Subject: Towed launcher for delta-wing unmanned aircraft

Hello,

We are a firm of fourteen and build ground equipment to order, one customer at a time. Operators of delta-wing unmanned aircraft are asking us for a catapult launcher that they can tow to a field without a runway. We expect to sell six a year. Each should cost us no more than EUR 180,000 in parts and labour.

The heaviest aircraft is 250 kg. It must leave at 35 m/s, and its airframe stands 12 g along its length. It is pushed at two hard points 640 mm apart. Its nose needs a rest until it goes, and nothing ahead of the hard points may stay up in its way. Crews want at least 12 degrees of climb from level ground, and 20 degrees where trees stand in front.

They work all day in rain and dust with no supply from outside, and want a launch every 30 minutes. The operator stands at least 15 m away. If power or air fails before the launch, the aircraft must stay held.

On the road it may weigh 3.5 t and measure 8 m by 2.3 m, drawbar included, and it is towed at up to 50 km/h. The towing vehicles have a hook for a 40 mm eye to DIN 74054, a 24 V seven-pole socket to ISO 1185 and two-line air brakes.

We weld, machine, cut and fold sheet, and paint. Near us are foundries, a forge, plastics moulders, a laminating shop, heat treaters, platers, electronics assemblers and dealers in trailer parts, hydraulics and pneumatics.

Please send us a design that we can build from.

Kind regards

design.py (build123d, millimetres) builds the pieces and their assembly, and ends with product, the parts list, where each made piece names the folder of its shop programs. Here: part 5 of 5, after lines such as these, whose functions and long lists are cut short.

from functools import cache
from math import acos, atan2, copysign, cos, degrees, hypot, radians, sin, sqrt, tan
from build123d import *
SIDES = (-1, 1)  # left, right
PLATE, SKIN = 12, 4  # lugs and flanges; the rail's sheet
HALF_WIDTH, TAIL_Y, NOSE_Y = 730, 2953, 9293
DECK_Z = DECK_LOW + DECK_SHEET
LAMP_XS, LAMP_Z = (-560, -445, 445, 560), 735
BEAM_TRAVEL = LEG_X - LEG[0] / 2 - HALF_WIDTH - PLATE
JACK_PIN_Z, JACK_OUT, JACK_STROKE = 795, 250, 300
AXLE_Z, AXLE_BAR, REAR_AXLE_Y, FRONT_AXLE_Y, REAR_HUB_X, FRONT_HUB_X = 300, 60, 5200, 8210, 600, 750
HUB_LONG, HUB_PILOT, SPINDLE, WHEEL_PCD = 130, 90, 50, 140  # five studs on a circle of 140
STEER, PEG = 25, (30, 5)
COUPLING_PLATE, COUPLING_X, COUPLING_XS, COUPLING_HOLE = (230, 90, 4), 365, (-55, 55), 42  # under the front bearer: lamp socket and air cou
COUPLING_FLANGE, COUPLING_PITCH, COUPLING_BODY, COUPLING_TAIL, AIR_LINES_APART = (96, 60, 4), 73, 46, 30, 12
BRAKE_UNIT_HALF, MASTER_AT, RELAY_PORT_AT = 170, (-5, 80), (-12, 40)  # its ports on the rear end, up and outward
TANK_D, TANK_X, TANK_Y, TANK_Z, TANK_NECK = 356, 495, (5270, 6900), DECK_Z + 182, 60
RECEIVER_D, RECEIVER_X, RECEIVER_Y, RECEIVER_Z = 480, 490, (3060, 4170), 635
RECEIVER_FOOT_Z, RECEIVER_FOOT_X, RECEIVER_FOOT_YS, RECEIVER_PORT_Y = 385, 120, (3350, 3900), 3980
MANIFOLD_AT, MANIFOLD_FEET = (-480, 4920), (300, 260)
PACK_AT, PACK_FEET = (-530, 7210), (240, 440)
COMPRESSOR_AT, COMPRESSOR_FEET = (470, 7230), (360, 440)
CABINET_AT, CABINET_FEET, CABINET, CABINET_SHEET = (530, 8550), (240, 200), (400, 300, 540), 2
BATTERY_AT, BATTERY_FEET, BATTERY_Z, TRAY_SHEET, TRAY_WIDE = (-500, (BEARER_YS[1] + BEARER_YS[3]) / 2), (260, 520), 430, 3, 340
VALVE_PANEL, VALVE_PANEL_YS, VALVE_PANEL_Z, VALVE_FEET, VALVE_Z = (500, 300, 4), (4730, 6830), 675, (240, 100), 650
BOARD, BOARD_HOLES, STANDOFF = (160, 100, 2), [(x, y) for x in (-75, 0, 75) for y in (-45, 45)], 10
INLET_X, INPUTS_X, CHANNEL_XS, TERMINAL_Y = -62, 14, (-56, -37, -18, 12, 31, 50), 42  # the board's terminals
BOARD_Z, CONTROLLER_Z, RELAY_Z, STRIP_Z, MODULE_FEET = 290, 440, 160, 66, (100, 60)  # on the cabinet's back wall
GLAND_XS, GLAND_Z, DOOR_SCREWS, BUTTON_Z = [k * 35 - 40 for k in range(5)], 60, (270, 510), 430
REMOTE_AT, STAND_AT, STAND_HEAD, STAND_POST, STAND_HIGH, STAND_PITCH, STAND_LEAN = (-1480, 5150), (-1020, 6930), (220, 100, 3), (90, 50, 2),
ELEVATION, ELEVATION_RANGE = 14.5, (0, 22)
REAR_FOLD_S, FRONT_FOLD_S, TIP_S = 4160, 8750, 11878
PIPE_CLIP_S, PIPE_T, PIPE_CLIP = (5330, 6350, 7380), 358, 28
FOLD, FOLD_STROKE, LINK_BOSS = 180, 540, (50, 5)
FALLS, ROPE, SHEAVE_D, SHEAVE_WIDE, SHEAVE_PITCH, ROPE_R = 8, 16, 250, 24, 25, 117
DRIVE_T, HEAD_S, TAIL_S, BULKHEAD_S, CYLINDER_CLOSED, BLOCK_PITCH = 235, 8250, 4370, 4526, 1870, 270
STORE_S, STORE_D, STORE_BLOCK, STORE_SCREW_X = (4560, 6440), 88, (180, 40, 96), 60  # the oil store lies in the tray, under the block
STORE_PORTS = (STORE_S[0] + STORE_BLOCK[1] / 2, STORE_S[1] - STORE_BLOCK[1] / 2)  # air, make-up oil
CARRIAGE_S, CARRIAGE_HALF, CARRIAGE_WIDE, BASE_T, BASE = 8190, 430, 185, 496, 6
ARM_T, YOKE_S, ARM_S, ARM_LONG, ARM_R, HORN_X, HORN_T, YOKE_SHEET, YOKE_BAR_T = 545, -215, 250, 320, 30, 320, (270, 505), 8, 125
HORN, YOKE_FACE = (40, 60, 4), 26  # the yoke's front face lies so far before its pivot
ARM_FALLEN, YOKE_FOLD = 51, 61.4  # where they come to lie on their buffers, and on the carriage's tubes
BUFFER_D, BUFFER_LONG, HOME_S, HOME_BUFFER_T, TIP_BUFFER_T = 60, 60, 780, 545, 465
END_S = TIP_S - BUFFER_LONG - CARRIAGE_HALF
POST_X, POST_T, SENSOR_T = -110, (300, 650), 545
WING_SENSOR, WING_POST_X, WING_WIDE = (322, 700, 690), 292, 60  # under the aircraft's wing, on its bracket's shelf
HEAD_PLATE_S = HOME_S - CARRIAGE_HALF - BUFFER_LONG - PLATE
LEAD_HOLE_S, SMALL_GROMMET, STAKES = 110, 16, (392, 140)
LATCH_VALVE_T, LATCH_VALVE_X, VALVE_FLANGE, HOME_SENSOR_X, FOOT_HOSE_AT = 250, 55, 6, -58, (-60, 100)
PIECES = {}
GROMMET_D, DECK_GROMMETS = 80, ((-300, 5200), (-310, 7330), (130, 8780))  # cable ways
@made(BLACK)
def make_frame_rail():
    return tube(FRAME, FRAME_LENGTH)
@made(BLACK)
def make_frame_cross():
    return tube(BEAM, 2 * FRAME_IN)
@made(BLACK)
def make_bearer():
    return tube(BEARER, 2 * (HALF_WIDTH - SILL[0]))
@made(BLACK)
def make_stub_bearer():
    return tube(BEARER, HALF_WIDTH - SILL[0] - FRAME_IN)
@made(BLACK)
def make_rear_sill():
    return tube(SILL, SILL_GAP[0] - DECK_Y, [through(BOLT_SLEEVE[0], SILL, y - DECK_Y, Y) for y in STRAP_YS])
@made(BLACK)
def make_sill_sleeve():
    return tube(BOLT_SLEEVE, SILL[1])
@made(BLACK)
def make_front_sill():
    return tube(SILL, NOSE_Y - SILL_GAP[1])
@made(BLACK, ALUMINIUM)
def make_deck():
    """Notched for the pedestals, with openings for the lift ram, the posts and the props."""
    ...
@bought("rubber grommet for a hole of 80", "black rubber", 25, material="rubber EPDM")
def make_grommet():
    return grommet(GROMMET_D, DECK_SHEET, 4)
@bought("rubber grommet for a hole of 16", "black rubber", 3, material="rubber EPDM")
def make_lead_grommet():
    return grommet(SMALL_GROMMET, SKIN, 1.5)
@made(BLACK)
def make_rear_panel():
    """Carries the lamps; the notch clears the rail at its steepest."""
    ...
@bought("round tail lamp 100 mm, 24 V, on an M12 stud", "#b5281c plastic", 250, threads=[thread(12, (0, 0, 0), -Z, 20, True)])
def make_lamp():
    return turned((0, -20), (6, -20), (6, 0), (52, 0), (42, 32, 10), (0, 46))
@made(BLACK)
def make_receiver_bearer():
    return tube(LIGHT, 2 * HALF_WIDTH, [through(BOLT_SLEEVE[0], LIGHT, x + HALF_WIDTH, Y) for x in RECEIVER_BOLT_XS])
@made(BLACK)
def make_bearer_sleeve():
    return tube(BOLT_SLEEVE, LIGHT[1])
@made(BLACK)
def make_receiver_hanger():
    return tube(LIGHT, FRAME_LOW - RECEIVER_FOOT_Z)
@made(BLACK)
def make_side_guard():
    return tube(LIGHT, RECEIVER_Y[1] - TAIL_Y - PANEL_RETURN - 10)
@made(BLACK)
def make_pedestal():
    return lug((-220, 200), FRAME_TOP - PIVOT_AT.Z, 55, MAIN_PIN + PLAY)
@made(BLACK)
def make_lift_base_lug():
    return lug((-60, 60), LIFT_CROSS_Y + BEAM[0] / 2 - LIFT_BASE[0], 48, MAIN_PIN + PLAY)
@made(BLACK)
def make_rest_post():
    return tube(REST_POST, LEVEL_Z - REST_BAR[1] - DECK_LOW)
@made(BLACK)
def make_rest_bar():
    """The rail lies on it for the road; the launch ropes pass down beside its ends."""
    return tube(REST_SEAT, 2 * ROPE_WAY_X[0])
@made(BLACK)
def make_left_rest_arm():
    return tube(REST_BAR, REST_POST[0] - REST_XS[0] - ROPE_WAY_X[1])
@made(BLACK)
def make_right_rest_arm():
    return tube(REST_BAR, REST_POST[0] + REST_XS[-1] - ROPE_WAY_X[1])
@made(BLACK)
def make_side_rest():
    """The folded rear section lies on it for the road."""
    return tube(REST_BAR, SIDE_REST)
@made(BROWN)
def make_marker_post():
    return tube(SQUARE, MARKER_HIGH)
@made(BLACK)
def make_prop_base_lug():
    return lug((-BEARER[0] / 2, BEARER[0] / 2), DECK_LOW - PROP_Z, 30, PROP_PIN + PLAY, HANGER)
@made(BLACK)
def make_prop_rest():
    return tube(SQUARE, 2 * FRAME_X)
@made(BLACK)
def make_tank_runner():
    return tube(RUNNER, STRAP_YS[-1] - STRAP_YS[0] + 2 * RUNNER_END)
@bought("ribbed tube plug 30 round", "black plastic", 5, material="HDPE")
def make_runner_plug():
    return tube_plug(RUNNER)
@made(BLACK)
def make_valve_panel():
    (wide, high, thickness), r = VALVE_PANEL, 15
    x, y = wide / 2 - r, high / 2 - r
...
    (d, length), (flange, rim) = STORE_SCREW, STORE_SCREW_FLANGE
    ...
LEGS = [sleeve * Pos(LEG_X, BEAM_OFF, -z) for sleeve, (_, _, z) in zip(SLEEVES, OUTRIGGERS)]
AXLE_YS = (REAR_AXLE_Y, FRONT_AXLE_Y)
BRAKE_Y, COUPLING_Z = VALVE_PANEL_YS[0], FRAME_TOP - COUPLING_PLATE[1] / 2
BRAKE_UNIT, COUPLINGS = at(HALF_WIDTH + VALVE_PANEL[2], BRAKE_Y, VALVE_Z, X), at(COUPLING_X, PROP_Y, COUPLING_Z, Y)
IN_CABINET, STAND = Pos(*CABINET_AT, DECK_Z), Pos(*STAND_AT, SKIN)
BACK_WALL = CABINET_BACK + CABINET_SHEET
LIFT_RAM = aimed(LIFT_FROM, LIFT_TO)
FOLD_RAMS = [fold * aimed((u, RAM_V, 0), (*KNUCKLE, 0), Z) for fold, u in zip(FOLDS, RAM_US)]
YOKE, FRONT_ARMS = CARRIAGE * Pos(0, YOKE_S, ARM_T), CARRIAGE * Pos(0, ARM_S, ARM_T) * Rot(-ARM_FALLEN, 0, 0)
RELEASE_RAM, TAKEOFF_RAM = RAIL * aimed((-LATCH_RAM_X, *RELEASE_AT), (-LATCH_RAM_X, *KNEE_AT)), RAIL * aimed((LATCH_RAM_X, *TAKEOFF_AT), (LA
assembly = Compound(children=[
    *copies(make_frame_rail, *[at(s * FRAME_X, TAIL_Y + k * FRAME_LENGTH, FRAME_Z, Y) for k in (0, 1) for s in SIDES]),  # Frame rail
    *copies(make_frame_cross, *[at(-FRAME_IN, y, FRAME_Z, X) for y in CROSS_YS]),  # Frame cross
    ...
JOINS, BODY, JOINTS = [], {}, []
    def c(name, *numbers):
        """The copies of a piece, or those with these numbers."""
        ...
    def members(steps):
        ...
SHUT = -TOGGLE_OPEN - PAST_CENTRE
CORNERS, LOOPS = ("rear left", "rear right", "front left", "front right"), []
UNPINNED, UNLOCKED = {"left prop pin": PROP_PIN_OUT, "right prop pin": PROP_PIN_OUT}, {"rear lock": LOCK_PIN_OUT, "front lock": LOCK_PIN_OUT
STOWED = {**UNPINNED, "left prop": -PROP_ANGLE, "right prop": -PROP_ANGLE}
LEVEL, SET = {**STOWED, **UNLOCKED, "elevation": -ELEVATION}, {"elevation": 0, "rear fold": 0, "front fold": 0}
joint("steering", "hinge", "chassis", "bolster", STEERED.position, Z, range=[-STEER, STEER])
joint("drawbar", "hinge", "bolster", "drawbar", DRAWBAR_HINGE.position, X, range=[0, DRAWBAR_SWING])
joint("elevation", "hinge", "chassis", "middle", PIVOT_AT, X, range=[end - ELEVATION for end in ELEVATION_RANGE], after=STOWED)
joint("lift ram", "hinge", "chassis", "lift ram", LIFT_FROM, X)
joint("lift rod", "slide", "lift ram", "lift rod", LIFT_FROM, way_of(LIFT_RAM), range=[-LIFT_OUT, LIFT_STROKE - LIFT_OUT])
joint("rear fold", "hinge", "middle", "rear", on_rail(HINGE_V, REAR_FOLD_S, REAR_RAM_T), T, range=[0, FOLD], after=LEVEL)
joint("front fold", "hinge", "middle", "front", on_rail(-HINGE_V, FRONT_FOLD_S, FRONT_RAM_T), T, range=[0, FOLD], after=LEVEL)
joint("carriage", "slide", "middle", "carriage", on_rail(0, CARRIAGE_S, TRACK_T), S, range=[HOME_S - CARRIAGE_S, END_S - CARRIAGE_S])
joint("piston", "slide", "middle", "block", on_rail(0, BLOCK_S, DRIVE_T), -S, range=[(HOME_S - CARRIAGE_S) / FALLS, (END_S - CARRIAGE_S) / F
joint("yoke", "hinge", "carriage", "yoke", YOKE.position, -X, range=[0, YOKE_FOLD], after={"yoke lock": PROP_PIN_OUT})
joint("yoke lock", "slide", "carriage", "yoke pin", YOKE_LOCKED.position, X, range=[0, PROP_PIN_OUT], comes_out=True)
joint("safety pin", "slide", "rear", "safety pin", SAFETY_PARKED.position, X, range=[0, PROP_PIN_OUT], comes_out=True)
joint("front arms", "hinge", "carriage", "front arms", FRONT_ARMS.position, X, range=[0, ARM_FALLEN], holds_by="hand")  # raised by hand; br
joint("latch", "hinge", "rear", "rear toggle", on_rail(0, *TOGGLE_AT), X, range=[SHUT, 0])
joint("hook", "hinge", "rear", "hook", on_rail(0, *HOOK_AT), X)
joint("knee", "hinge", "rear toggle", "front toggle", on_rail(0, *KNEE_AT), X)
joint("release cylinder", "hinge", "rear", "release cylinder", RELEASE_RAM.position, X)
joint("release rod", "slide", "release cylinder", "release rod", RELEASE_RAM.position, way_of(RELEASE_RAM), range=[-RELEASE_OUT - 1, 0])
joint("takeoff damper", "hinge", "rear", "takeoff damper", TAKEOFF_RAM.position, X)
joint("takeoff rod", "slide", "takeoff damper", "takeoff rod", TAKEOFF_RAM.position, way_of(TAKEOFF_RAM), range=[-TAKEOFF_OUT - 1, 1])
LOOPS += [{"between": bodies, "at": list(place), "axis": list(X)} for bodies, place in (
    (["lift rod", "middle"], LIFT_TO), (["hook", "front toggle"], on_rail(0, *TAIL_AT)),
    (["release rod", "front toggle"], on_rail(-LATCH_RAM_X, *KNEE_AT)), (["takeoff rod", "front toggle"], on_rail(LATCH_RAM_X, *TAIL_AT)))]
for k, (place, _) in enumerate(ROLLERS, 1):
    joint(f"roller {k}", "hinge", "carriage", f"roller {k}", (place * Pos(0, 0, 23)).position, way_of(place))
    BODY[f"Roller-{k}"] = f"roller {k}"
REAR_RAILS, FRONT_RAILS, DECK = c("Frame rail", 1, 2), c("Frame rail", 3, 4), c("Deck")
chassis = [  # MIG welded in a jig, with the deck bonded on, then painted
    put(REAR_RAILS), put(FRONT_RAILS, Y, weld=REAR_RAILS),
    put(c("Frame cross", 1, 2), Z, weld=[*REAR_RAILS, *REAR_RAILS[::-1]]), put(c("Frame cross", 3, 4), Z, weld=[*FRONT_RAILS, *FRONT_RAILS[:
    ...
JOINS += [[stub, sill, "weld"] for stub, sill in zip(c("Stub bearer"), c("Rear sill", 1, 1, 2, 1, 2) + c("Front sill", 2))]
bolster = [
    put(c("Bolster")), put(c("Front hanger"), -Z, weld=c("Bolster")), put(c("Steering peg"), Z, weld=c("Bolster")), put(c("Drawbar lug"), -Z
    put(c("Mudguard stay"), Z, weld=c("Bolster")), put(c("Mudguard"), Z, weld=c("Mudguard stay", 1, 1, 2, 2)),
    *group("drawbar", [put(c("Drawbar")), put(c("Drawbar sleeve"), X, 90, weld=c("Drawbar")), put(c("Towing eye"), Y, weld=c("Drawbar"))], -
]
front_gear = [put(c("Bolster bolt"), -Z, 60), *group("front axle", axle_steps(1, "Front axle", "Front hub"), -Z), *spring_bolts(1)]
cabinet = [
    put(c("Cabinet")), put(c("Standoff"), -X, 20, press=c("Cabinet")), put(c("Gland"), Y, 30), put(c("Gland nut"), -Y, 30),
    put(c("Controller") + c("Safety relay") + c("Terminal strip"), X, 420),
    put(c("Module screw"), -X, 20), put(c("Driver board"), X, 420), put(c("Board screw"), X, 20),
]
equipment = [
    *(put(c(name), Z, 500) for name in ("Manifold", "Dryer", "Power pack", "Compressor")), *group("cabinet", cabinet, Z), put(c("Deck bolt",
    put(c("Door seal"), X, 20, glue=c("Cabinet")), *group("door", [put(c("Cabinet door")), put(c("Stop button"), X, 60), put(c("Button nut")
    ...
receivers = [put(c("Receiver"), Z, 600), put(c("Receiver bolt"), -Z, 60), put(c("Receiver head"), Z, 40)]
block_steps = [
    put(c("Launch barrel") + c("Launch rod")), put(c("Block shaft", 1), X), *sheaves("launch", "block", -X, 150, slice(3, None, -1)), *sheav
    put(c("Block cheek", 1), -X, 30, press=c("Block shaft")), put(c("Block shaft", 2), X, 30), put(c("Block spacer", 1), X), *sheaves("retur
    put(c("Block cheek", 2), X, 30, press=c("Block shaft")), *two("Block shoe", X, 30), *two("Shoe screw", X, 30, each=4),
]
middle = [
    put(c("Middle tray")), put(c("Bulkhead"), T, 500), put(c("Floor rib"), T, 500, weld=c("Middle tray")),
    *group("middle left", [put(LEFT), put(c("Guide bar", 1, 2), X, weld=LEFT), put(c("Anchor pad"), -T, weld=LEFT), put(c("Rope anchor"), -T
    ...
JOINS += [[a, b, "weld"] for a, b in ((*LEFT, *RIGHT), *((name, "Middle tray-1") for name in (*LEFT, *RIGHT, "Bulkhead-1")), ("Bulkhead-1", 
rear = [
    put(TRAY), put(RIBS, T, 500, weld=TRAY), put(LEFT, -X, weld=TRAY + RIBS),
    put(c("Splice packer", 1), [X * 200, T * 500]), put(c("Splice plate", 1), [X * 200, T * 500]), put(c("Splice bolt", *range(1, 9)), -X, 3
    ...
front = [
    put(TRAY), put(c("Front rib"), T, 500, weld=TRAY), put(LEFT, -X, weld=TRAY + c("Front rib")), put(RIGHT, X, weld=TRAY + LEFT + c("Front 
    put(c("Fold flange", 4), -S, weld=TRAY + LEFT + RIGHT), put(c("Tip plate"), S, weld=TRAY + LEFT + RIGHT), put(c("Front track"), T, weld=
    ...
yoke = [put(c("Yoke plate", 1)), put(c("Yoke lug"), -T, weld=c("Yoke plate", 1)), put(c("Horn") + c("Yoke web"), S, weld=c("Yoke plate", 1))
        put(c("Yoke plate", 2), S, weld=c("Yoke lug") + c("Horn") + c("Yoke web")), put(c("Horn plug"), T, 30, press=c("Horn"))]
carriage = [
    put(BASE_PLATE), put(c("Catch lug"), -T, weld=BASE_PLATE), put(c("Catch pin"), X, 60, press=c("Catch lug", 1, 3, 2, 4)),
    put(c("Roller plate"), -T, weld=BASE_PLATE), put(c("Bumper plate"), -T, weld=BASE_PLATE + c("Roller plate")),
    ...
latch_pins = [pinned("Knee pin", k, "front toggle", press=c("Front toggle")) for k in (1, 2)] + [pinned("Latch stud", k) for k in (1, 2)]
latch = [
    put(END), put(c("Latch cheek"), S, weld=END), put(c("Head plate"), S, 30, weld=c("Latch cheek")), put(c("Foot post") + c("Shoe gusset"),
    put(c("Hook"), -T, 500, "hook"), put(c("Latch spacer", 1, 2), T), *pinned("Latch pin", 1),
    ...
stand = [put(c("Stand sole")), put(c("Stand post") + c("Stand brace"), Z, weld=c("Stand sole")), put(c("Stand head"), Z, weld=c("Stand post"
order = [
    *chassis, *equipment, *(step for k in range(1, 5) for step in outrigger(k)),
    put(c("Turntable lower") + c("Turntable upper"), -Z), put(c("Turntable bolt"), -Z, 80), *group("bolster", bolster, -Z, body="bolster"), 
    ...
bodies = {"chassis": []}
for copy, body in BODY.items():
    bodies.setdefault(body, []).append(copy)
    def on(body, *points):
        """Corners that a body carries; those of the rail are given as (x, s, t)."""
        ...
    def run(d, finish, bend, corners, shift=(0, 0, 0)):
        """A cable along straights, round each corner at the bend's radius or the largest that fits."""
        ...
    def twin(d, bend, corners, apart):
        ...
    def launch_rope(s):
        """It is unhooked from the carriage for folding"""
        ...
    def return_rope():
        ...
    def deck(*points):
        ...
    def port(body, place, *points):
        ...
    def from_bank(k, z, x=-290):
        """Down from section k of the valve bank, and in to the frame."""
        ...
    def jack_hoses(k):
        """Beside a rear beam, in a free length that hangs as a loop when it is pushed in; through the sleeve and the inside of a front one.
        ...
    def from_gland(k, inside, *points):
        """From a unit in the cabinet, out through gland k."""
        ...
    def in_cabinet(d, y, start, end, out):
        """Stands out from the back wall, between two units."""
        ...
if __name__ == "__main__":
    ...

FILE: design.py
    def from_coupling(k, *points):
        """Rearward from the socket (0) or the air coupling (1)."""
        return port("chassis", COUPLINGS, (COUPLING_XS[k], 0, -COUPLING_TAIL), (COUPLING_XS[k], 0, -100)) + deck(*points)

    def brake_pipes(k, body, *corners):
        """From the master cylinder along the frame to the right drum of axle k, and from there across to the left one."""
        x, y, z, out = (REAR_HUB_X, FRONT_HUB_X)[k] - HUB_LONG - 8, AXLE_YS[k] + 52, 588 + 12 * k, (MASTER_AT[0] + 8 * SIDES[k], MASTER_AT[1])
        way = port("chassis", BRAKE_UNIT, (-BRAKE_UNIT_HALF, *out), (-310, *out)) + deck((720, 4420, z), (246, 4420, z), (246, y, z))
        return [run(6, HOSE, 40, [*way, *corners, *on(body, (corners[-1][1].X, y, AXLE_Z), (x, y, AXLE_Z))]), run(6, HOSE, 40, on(body, (x, y, AXLE_Z - 15), (-x, y, AXLE_Z - 15)))]

    def to_foot(off):
        """Under the rear fold's hinge plates, in at the last slot but one, along the tray and through the end plate."""
        return on("rear", (330, 4000 + 2 * off, 50 + off), (260, 3640, 50 + off), (240, 3480 + 2 * off, 200), (60, 3400 + 2 * off, 200), (-60 + off, 3150, 75), (-60 + off, 900, 75), (-100 + off, 700, 20), (-100 + off, 250, 20), (FOOT_HOSE_AT[0] + off, 80, 92), (FOOT_HOSE_AT[0] + off, -45, 92))

    WHITE, HOSE, BLUE, LEAD, RED = "#f0eee6 plastic", "black rubber", "#3f6fc4 plastic", "#b9b6ae plastic", "#a8231b plastic"
    BANK_X, ISLAND_X, ON_DECK = -HALF_WIDTH - VALVE_PANEL[2] - 35, -HALF_WIDTH - VALVE_PANEL[2] - 65, DECK_Z + 12
    AT_RELAY, AT_STRIP, AT_CONTROLLER = (BACK_WALL + 95, RELAY_Z), (BACK_WALL + 45, STRIP_Z), (BACK_WALL + 70, CONTROLLER_Z)
    AT_INLET, AT_COILS = ((CABINET_BACK + STANDOFF + BOARD[2] + 4, BOARD_Z + s * TERMINAL_Y) for s in SIDES)
    WAYS = [(*spot, DECK_Z) for spot in DECK_GROMMETS]

    #   Charge: compressor, dryer, charge valve, tanks (150 bar). Regulators feed the latch valve (80 bar) and the receivers (10 bar).
    #   Launch: tanks, two hoses DN32, main valve, hose DN38, behind the piston. The oil before it runs through a pipe of 44 bore into the store.
    #   Return: the main valve shuts, the cylinder's vent valve opens, and the return valve lets the receivers' air behind the store's pistons.
    #     Its orifice holds the carriage to a walking pace.
    #   Road brakes: the towing vehicle's supply and control lines, air coupling, brake unit, one pipe to each axle's drums.
    #   Rams and jacks: pack, valve bank, two hoses each. Section 6 of the bank tops up the store.
    # Each cable is drawn as one, with its return and all its other cores inside
    # Supply rails
    #   24 V, 200 A fuse: battery to the power pack's motor (3 kW, 160 A at most), two leads of 50 mm2.
    #   24 V, 20 A fuse: battery through gland 1 to the safety relay and the controller, 2 x 4 mm2.
    #   24 V switched, 10 A: safety relay to the driver board and to the controller's outputs. Either stop button opens it:
    #     the pack's contactor and the compressor's clutch drop, the dump valve opens, the rams hold, and the latch stays shut.
    # Drivers and inputs
    #   Valve bank, 16 coils of 0.8 A, and the pack's contactor: controller outputs, gland 2, 19 x 1 mm2.
    #   Charge, dump, return and main valves, latch valve: driver board channels 1 to 5, gland 3, 25 x 0.75 mm2 to the manifold's box.
    #   Pilot valves, pressure sensor, home, wing and tip sensors: controller, by the same cable; leads go on from the manifold's box.
    #   The board's outputs reach these cables by the terminal strip.
    #   Compressor clutch, 1.7 A: driver board channel 6, gland 4, 3 x 1.5 mm2.
    #   Remote with key, weight selector, launch button and stop button: safety relay and controller, gland 5, 12 x 0.75 mm2, 25 m (drawn shorter)
    #   Tail, stop and turn lamps: the towing vehicle's 24 V, by the trailer socket, 5 x 1 mm2. Stop button on the door: safety relay, 4 x 0.75 mm2.
    cables = [
        *(launch_rope(s) for s in SIDES), return_rope(),

        # oil
        *twin(16, 90, deck((PACK_AT[0] - 150, 7080, 940), (-870, 7080, 940), (-870, 6940, 640), (BANK_X - 35, 6940, 640)), (0, 40, 0)),
        *(hose for k in range(4) for hose in jack_hoses(k)),
        *twin(12, 80, from_bank(2, 455, -262) + deck((-262, 5700, 600), (*WAYS[0][:2], 620), (*WAYS[0][:2], 960), (-400, 5130, 1150)) + port("front ram", FOLD_RAMS[1], (0, -150, 150), (0, -50, 150)), (0, 14, 0)),
        *twin(12, 120, from_bank(3, 455, 292) + deck((292, 6600, 600), (292, 4230, 620), (330, 4200, 1000)) + on("middle", (440, 4200, 60)) + on("rear", (420, 3800, 50), (420, 3500, 100))
              + port("rear ram", FOLD_RAMS[0], (190, 0, 700), (50, 0, 700)), (0, 14, 0)),
        run(14, HOSE, 60, from_bank(4, 475) + deck((-290, 6949, 745)) + port("lift ram", LIFT_RAM, (-65, 0, 170))),
        run(14, HOSE, 60, from_bank(4, 455, -315) + deck((-315, 6990, 785)) + port("lift ram", LIFT_RAM, (-78, 0, 225), (-78, 0, 800), (-130, 0, 950), (-65, 0, 950))),
        run(20, HOSE, 250, from_bank(5, 450, -340) + deck((*WAYS[1][:2], 600), (*WAYS[1][:2], 1000)) + on("lift ram", (-150, 7000, 1230)) + on("middle", (0, STORE_PORTS[1], -170), (0, STORE_PORTS[1], SKIN))),
        run(50, "steel", 150, on("middle", (0, STORE_S[1], SKIN + STORE_BLOCK[2] / 2), (0, 6560, SKIN + STORE_BLOCK[2] / 2), (0, 6640, DRIVE_T - 100))),

        # air
        run(14, HOSE, 80, deck((COMPRESSOR_AT[0], 7000, 950), (COMPRESSOR_AT[0], 6940, 950), (225, 6940, ON_DECK), (225, 4690, ON_DECK), (-400, 4690, 900), (-660, 4500, 1100), (-660, 4245, 1100), (-660, 4245, 1027))),
        run(14, HOSE, 70, deck((-612, 4245, 960), (-520, 4245, 960), (-520, 4600, 1060), (-520, 4700, 940), (-520, 4810, 940))),
        run(46, HOSE, 230, deck((-TANK_X, 5200, TANK_Z), (-TANK_X, MANIFOLD_AT[1] + 110, TANK_Z))),
        run(46, HOSE, 230, deck((TANK_X, 5200, TANK_Z), (TANK_X, MANIFOLD_AT[1], TANK_Z), (MANIFOLD_AT[0] + 50, MANIFOLD_AT[1], TANK_Z))),
        # The main hose is as thick as its flow asks
        run(52, HOSE, 280, deck((MANIFOLD_AT[0] + 165, 4990, 930), (0, 4990, 930), (0, 5500, 885), (0, 6100, 885))
            + on("middle", (0, 6560, -240), (0, 7010, 34), (0, 7850, 34), (0, 8050, DRIVE_T - 110))),
        run(14, HOSE, 70, deck((-340, 4830, 950), (-120, 4830, 950), (0, 4600, 960)) + on("middle", (0, STORE_PORTS[0], -130), (0, STORE_PORTS[0], SKIN))),
        run(14, HOSE, 90, deck((-430, 4810, 950), (-430, 4550, 950), (-330, 4300, 1080), (-310, RECEIVER_PORT_Y, 945), (110 - RECEIVER_X, RECEIVER_PORT_Y, 945))),
        run(14, HOSE, 90, deck((-400, 4810, 900), (-400, 4660, 900), (300, 4660, 900), (310, RECEIVER_PORT_Y, 945), (RECEIVER_X - 110, RECEIVER_PORT_Y, 945))),
        run(12, HOSE, 90, deck((-RECEIVER_X - 110, RECEIVER_PORT_Y, 945), (-745, RECEIVER_PORT_Y, 945), (-755, 4505, 900), (-755, 4505, VALVE_Z), (-755, 4590, VALVE_Z))),
        run(10, LEAD, 200, deck((-660, 4245, 654), (-660, 4245, 590), (-800, 4215, 480), (-866, 4100, 5), (-1175, 3600, 5))),  # the dryer's drain
        run(10, LEAD, 200, deck((-RECEIVER_X - 85, RECEIVER_PORT_Y, 1035), (-RECEIVER_X - 85, RECEIVER_PORT_Y, 1100), (-770, 4280, 900), (-850, 4050, 300), (-1000, 3550, 5), (-1217, 3020, 5))),  # the relief valve's outlet
        *(run(10, BLUE, 70, deck((ISLAND_X, 4730 + 44 * k, VALVE_Z), (ISLAND_X - 70, 4730 + 44 * k, VALVE_Z), (ISLAND_X - 40, 4560 + 35 * k, 800 + 15 * k),
                                 (-760, 4760 + 50 * k, 930 + 12 * k), (-700, 4900 + 30 * k, 930), (-620, 4900 + 30 * k, 930))) for k in (-2, -1, 0)),
        *(run(12, "#2e2a28 paint", 60, deck((ISLAND_X, 4774 + 9 * s, VALVE_Z + 20), (ISLAND_X - 60, 4774 + 9 * s, VALVE_Z + 20), (-800, 4620 + 20 * s, 960), (-450, 4660 + 20 * s, 1130))
              + on("middle", (-166, 4850 - 14 * s, -40), (-166, 4850 - 14 * s, PIPE_T + 14 * s), (-166, 7560 + 14 * s, PIPE_T + 14 * s), (-166, 7560 + 14 * s, 235), (-95, 7600 + 14 * s, 235))) for s in SIDES),
        run(8, HOSE, 60, deck((-365, 4810, 875), (-365, 4640, ON_DECK + 8), (340, 4640, ON_DECK + 8), (380, 4260, 900)) + to_foot(-10) + on("rear", (-70, -38, 230), (-35, -38, 230))),
        run(8, HOSE, 30, on("rear", (-35, -38, 270), (-75, -38, 270), (-70, -60, 105), (-70, 200, 90), (-110, 420, 60)) + port("release cylinder", RELEASE_RAM, (-70, 0, 55), (-24, 0, 55))),

        # road brakes: each axle's pipe ends in a hose, the front one down through the turntable
        *twin(10, 60, from_coupling(1, (248, 8900, COUPLING_Z), (248, 4440, COUPLING_Z)) + port("chassis", BRAKE_UNIT, (-290, *RELAY_PORT_AT), (-BRAKE_UNIT_HALF, *RELAY_PORT_AT)), (0, 0, AIR_LINES_APART)),
        *brake_pipes(0, "chassis", *deck((330, 5320, 588), (330, 5440, 450))),
        *brake_pipes(1, "bolster", *deck((285, 8560, 600), (285, 8560, 705), (0, 8560, 705), (0, 8400, 600), (0, FRONT_AXLE_Y, 600)),
                     *on("bolster", (0, FRONT_AXLE_Y, 400), (60, 8320, 370))),

        # wires
        *(run(14, finish, 50, deck((BATTERY_AT[0] + 155, 6300 + 20 * s, 610 - 16 * s), (-285, 6300 + 20 * s, 610 - 16 * s), (-285, 7200, 610 - 16 * s), (WAYS[1][0] + 8 * s, WAYS[1][1] + 20, 660), (WAYS[1][0] + 8 * s, WAYS[1][1] + 20, 937 + 15 * s),
                                    (PACK_AT[0] + 68, 7380, 937 + 15 * s))) for s, finish in zip(SIDES, (RED, HOSE))),
        run(11, HOSE, 50, from_gland(0, AT_RELAY, (WAYS[2][0], 8790, 900), (WAYS[2][0], 8790, 760), (-262, 8560, 720), (-262, 8400, 650), (-262, 6250, 650), (BATTERY_AT[0] + 155, 6230, 610))),
        run(14, HOSE, 60, from_gland(1, AT_CONTROLLER, (WAYS[2][0] - 16, 8775, 900), (WAYS[2][0] - 16, 8775, 740), (-282, 8540, 705), (-282, 8400, 650), (-282, 7420, 650), (BANK_X, 7420, 650), (BANK_X, 7000, VALVE_Z))),
        run(8, HOSE, 50, deck((BANK_X, 7000, 690), (BANK_X, 7280, 690), (BANK_X, 7350, 937), (PACK_AT[0] - 70, 7350, 937))),
        run(14, HOSE, 60, from_gland(2, AT_STRIP, (200, 8840, ON_DECK), (200, 5060, ON_DECK), (-200, 4900, ON_DECK + 50), (-340, 4900, 900))),
        run(9, HOSE, 60, from_gland(3, AT_STRIP, (222, 8850, ON_DECK + 16), (222, 7400, ON_DECK), (222, 7225, DECK_Z + 140), (COMPRESSOR_AT[0] - 100, 7225, DECK_Z + 140))),
        run(10, LEAD, 60, from_gland(4, AT_RELAY, (180, 8870, ON_DECK), (180, 5130, ON_DECK), (-760, 5130, ON_DECK), (-790, 5010, 400),
                                    (-980, 4700, 5), (-1250, 4750, 5), (-1250, REMOTE_AT[1], 45), (REMOTE_AT[0] + 95, REMOTE_AT[1], 45))),
        run(8, HOSE, 60, from_coupling(0, (262, 8950, 660), (262, 4200, 660), (225, 4130, 720), (225, 3010, LAMP_Z), (LAMP_XS[2], 3010, LAMP_Z), (LAMP_XS[2], 2970, LAMP_Z))),
        run(8, HOSE, 30, deck((LAMP_XS[2], 2970, LAMP_Z), (LAMP_XS[2], 3000, LAMP_Z), (155, 3000, 720), (155, 3000, 560), (-155, 3000, 560), (-155, 3000, 720), (LAMP_XS[1], 3000, LAMP_Z), (LAMP_XS[1], 2970, LAMP_Z))),
        *(run(6, HOSE, 25, deck((a, 2970, LAMP_Z), (a, 3000, LAMP_Z), (b, 3000, LAMP_Z), (b, 2970, LAMP_Z))) for a, b in (LAMP_XS[:2], LAMP_XS[2:])),
        run(8, LEAD, 70, deck((-620, 4990, 900), (-800, 4990, 900), (-800, 4960, 500), (-900, 4620, 5), (-960, 4760, 5), (-810, 4930, 450), (-750, 4930, VALVE_Z), (-750, 4870, VALVE_Z))),
        run(7, LEAD, 60, deck((-340, 4850, 900), (-280, 4850, 900), (-200, 4720, ON_DECK), (360, 4720, ON_DECK), (400, 4260, 900)) + to_foot(0) + on("rear", (-70, -80, 360), (0, -38, 380), (0, -38, 330))),
        run(5, HOSE, 25, on("rear", (0, -57, 250), (0, -90, 250), (-50, -70, 108), (-50, 70, 108), (HOME_SENSOR_X, LEAD_HOLE_S, 380), (HOME_SENSOR_X, LEAD_HOLE_S, HOME_BUFFER_T), (HOME_SENSOR_X, HEAD_PLATE_S + PLATE - 60, HOME_BUFFER_T))),
        run(5, HOSE, 25, on("rear", (20, -57, 250), (20, -90, 250), (-50, -80, 92), (-50, 70, 92), (-50, 120, 30), (110, 200, 30), (110, 380, 200), (165, 380, 200), (165, 655, 385), (310, 655, 385),
                            (*WING_SENSOR[:2], 430), (*WING_SENSOR[:2], WING_SENSOR[2] - 60))),
        run(5, HOSE, 40, deck((-340, 4950, 950), (-230, 4950, 950), (-160, 4800, 1050)) + on("middle", (-160, 5000, -40), (-155, 5060, 100), (-155, 5190, 100), (-176, 5235, 100), (-176, 5385, 100), (-155, 5430, 100), (-155, 8300, 100), (-330, FRONT_FOLD_S - 150, 60))
            + on("front", (-330, FRONT_FOLD_S + 150, 60), (-155, 9250, 90), (-155, 11600, 90), (-170, TIP_S + 110, 60),
                 (POST_X, TIP_S + 170, 250), (POST_X, TIP_S + 170, SENSOR_T), (POST_X, TIP_S + PLATE + 60, SENSOR_T))),
        in_cabinet(6, (-54, INLET_X + 2.5), AT_RELAY, AT_INLET, 120), in_cabinet(7, (66, INPUTS_X + 15), AT_CONTROLLER, AT_INLET, 100), in_cabinet(6, (54, 85), AT_RELAY, AT_CONTROLLER, 145),
        in_cabinet(8, (-85, -60), AT_CONTROLLER, AT_STRIP, 145), *(in_cabinet(4, (x + 2.5, x + 2.5), AT_COILS, (AT_STRIP[0], STRIP_Z + 18), 132) for x in CHANNEL_XS),
        run(6, HOSE, 60, port("chassis", IN_CABINET, (CABINET[0] / 2 - 48, 0, BUTTON_Z), (60, 0, BUTTON_Z), (60, 20, RELAY_Z + 15), (AT_RELAY[0], 20, RELAY_Z + 15))),
    ]

    product = {
        "name": "Pneumatic launcher for unmanned aircraft",
        "yearly": 6,

        "pieces": PIECES,
        "bodies": bodies,
        "joins": JOINS,
        "joints": JOINTS,
        "loops": LOOPS,
        "couples": [{"follows": "piston", "drive": "carriage", "ratio": 1 / FALLS, "cable": True}],
        "stops": [
            {"joint": "carriage", "at": HOME_S - CARRIAGE_S, "between": ["Carriage cross-1", "Buffer-1"]},
            {"joint": "carriage", "at": END_S - CARRIAGE_S, "between": ["Bumper plate-1", "Buffer-2"]},
            {"joint": "yoke", "at": 0, "between": ["Yoke lug-1", "Carriage cross-1"]},
            {"joint": "drawbar", "at": 0, "between": ["Drawbar-1", "Bolster-1"]},
            {"joint": "latch", "at": SHUT, "between": ["Rear toggle-1", "Latch pin-3"]},
            {"joint": "front arms", "at": 0, "between": ["Front rest-2", "Buffer-3"]},
            *({"joint": "steering", "at": -s * STEER, "between": ["Steering peg-1", rail_copy]} for s, rail_copy in zip(SIDES, FRONT_RAILS)),
        ],
        "drives": [
            # Tanks at 150 bar: the mean pull over the powered stroke, and the pull at its start. The brake is the oil cushion, and the latch holds
            {"joint": "carriage", "by": ["Launch barrel-1", "Launch rod-1"], "rated": 28000, "peak": 34000, "speed": 35000, "brake": True},
            # Port relief at 80 bar; the brake is the load-holding valve, as it is the check valve on a jack
            {"joint": "elevation", "by": ["Lift barrel-1", "Lift rod-1"], "rated": 85000, "peak": 114000, "speed": 0.35, "brake": True},
            # Port reliefs hold the rams to 30 and 20 kN. These are the torques at half swing, where the load is greatest; straight, they are a third
            *({"joint": f"{name.lower()} fold", "by": [f"{name} ram barrel-1", f"{name} ram rod-1"], "rated": 0.8 * peak, "peak": peak, "speed": 6} for name, peak in (("Rear", 6000), ("Front", 4000))),
            *({"joint": f"{corner} jack", "by": [f"Jack barrel-{k}", f"Jack rod-{k}"], "rated": 25000, "peak": 31000, "speed": 30, "brake": True} for k, corner in enumerate(CORNERS, 1)),
            {"joint": "latch", "by": ["Release barrel-1", "Release rod-1"], "rated": 600, "peak": 720, "speed": 600},  # 40 bore at 80 bar
        ],
        "tools": [{"on": "Yoke plate-2", "at": list((YOKE * Pos(0, YOKE_FACE, YOKE_BAR_T + 30)).position), "payload_kg": 250}],
        "carries": [{"on": ["Yoke plate-1", "Yoke plate-2"], "newtons": 2450}],  # the load's weight; at launch it also presses on the horns with 25 kN
        "cables": cables,
        "beside": c("Remote") + members(stand),
        "order": order,
        "show": [
            {"move": {"carriage": HOME_S - CARRIAGE_S}, "seconds": 1.1},
            {"move": {**SET, "latch": SHUT, "front arms": ARM_FALLEN}, "seconds": 0.6},
            {"move": {**SET, "latch": 0}, "seconds": 0.3},
            {"move": {"carriage": END_S - CARRIAGE_S}, "seconds": 0.7},
            {"move": {"front arms": 0}, "seconds": 0.2},
            {"move": {"carriage": 0}, "seconds": 0.7},
            {"move": UNPINNED, "seconds": 0.2},
            {"move": STOWED, "seconds": 0.6},
            {"move": {"elevation": -ELEVATION}, "seconds": 0.9},
            {"move": UNLOCKED, "seconds": 0.2},
            {"move": {"rear fold": FOLD, "front fold": FOLD}, "seconds": 1.4},
            {"move": {f"{corner} jack": -JACK_OUT for corner in CORNERS}, "seconds": 0.5},
            {"move": {f"{corner} outrigger": -BEAM_TRAVEL for corner in CORNERS}, "seconds": 0.5},
        ],
        "spec": {"grams": 3430000, "volts": 24},
    }
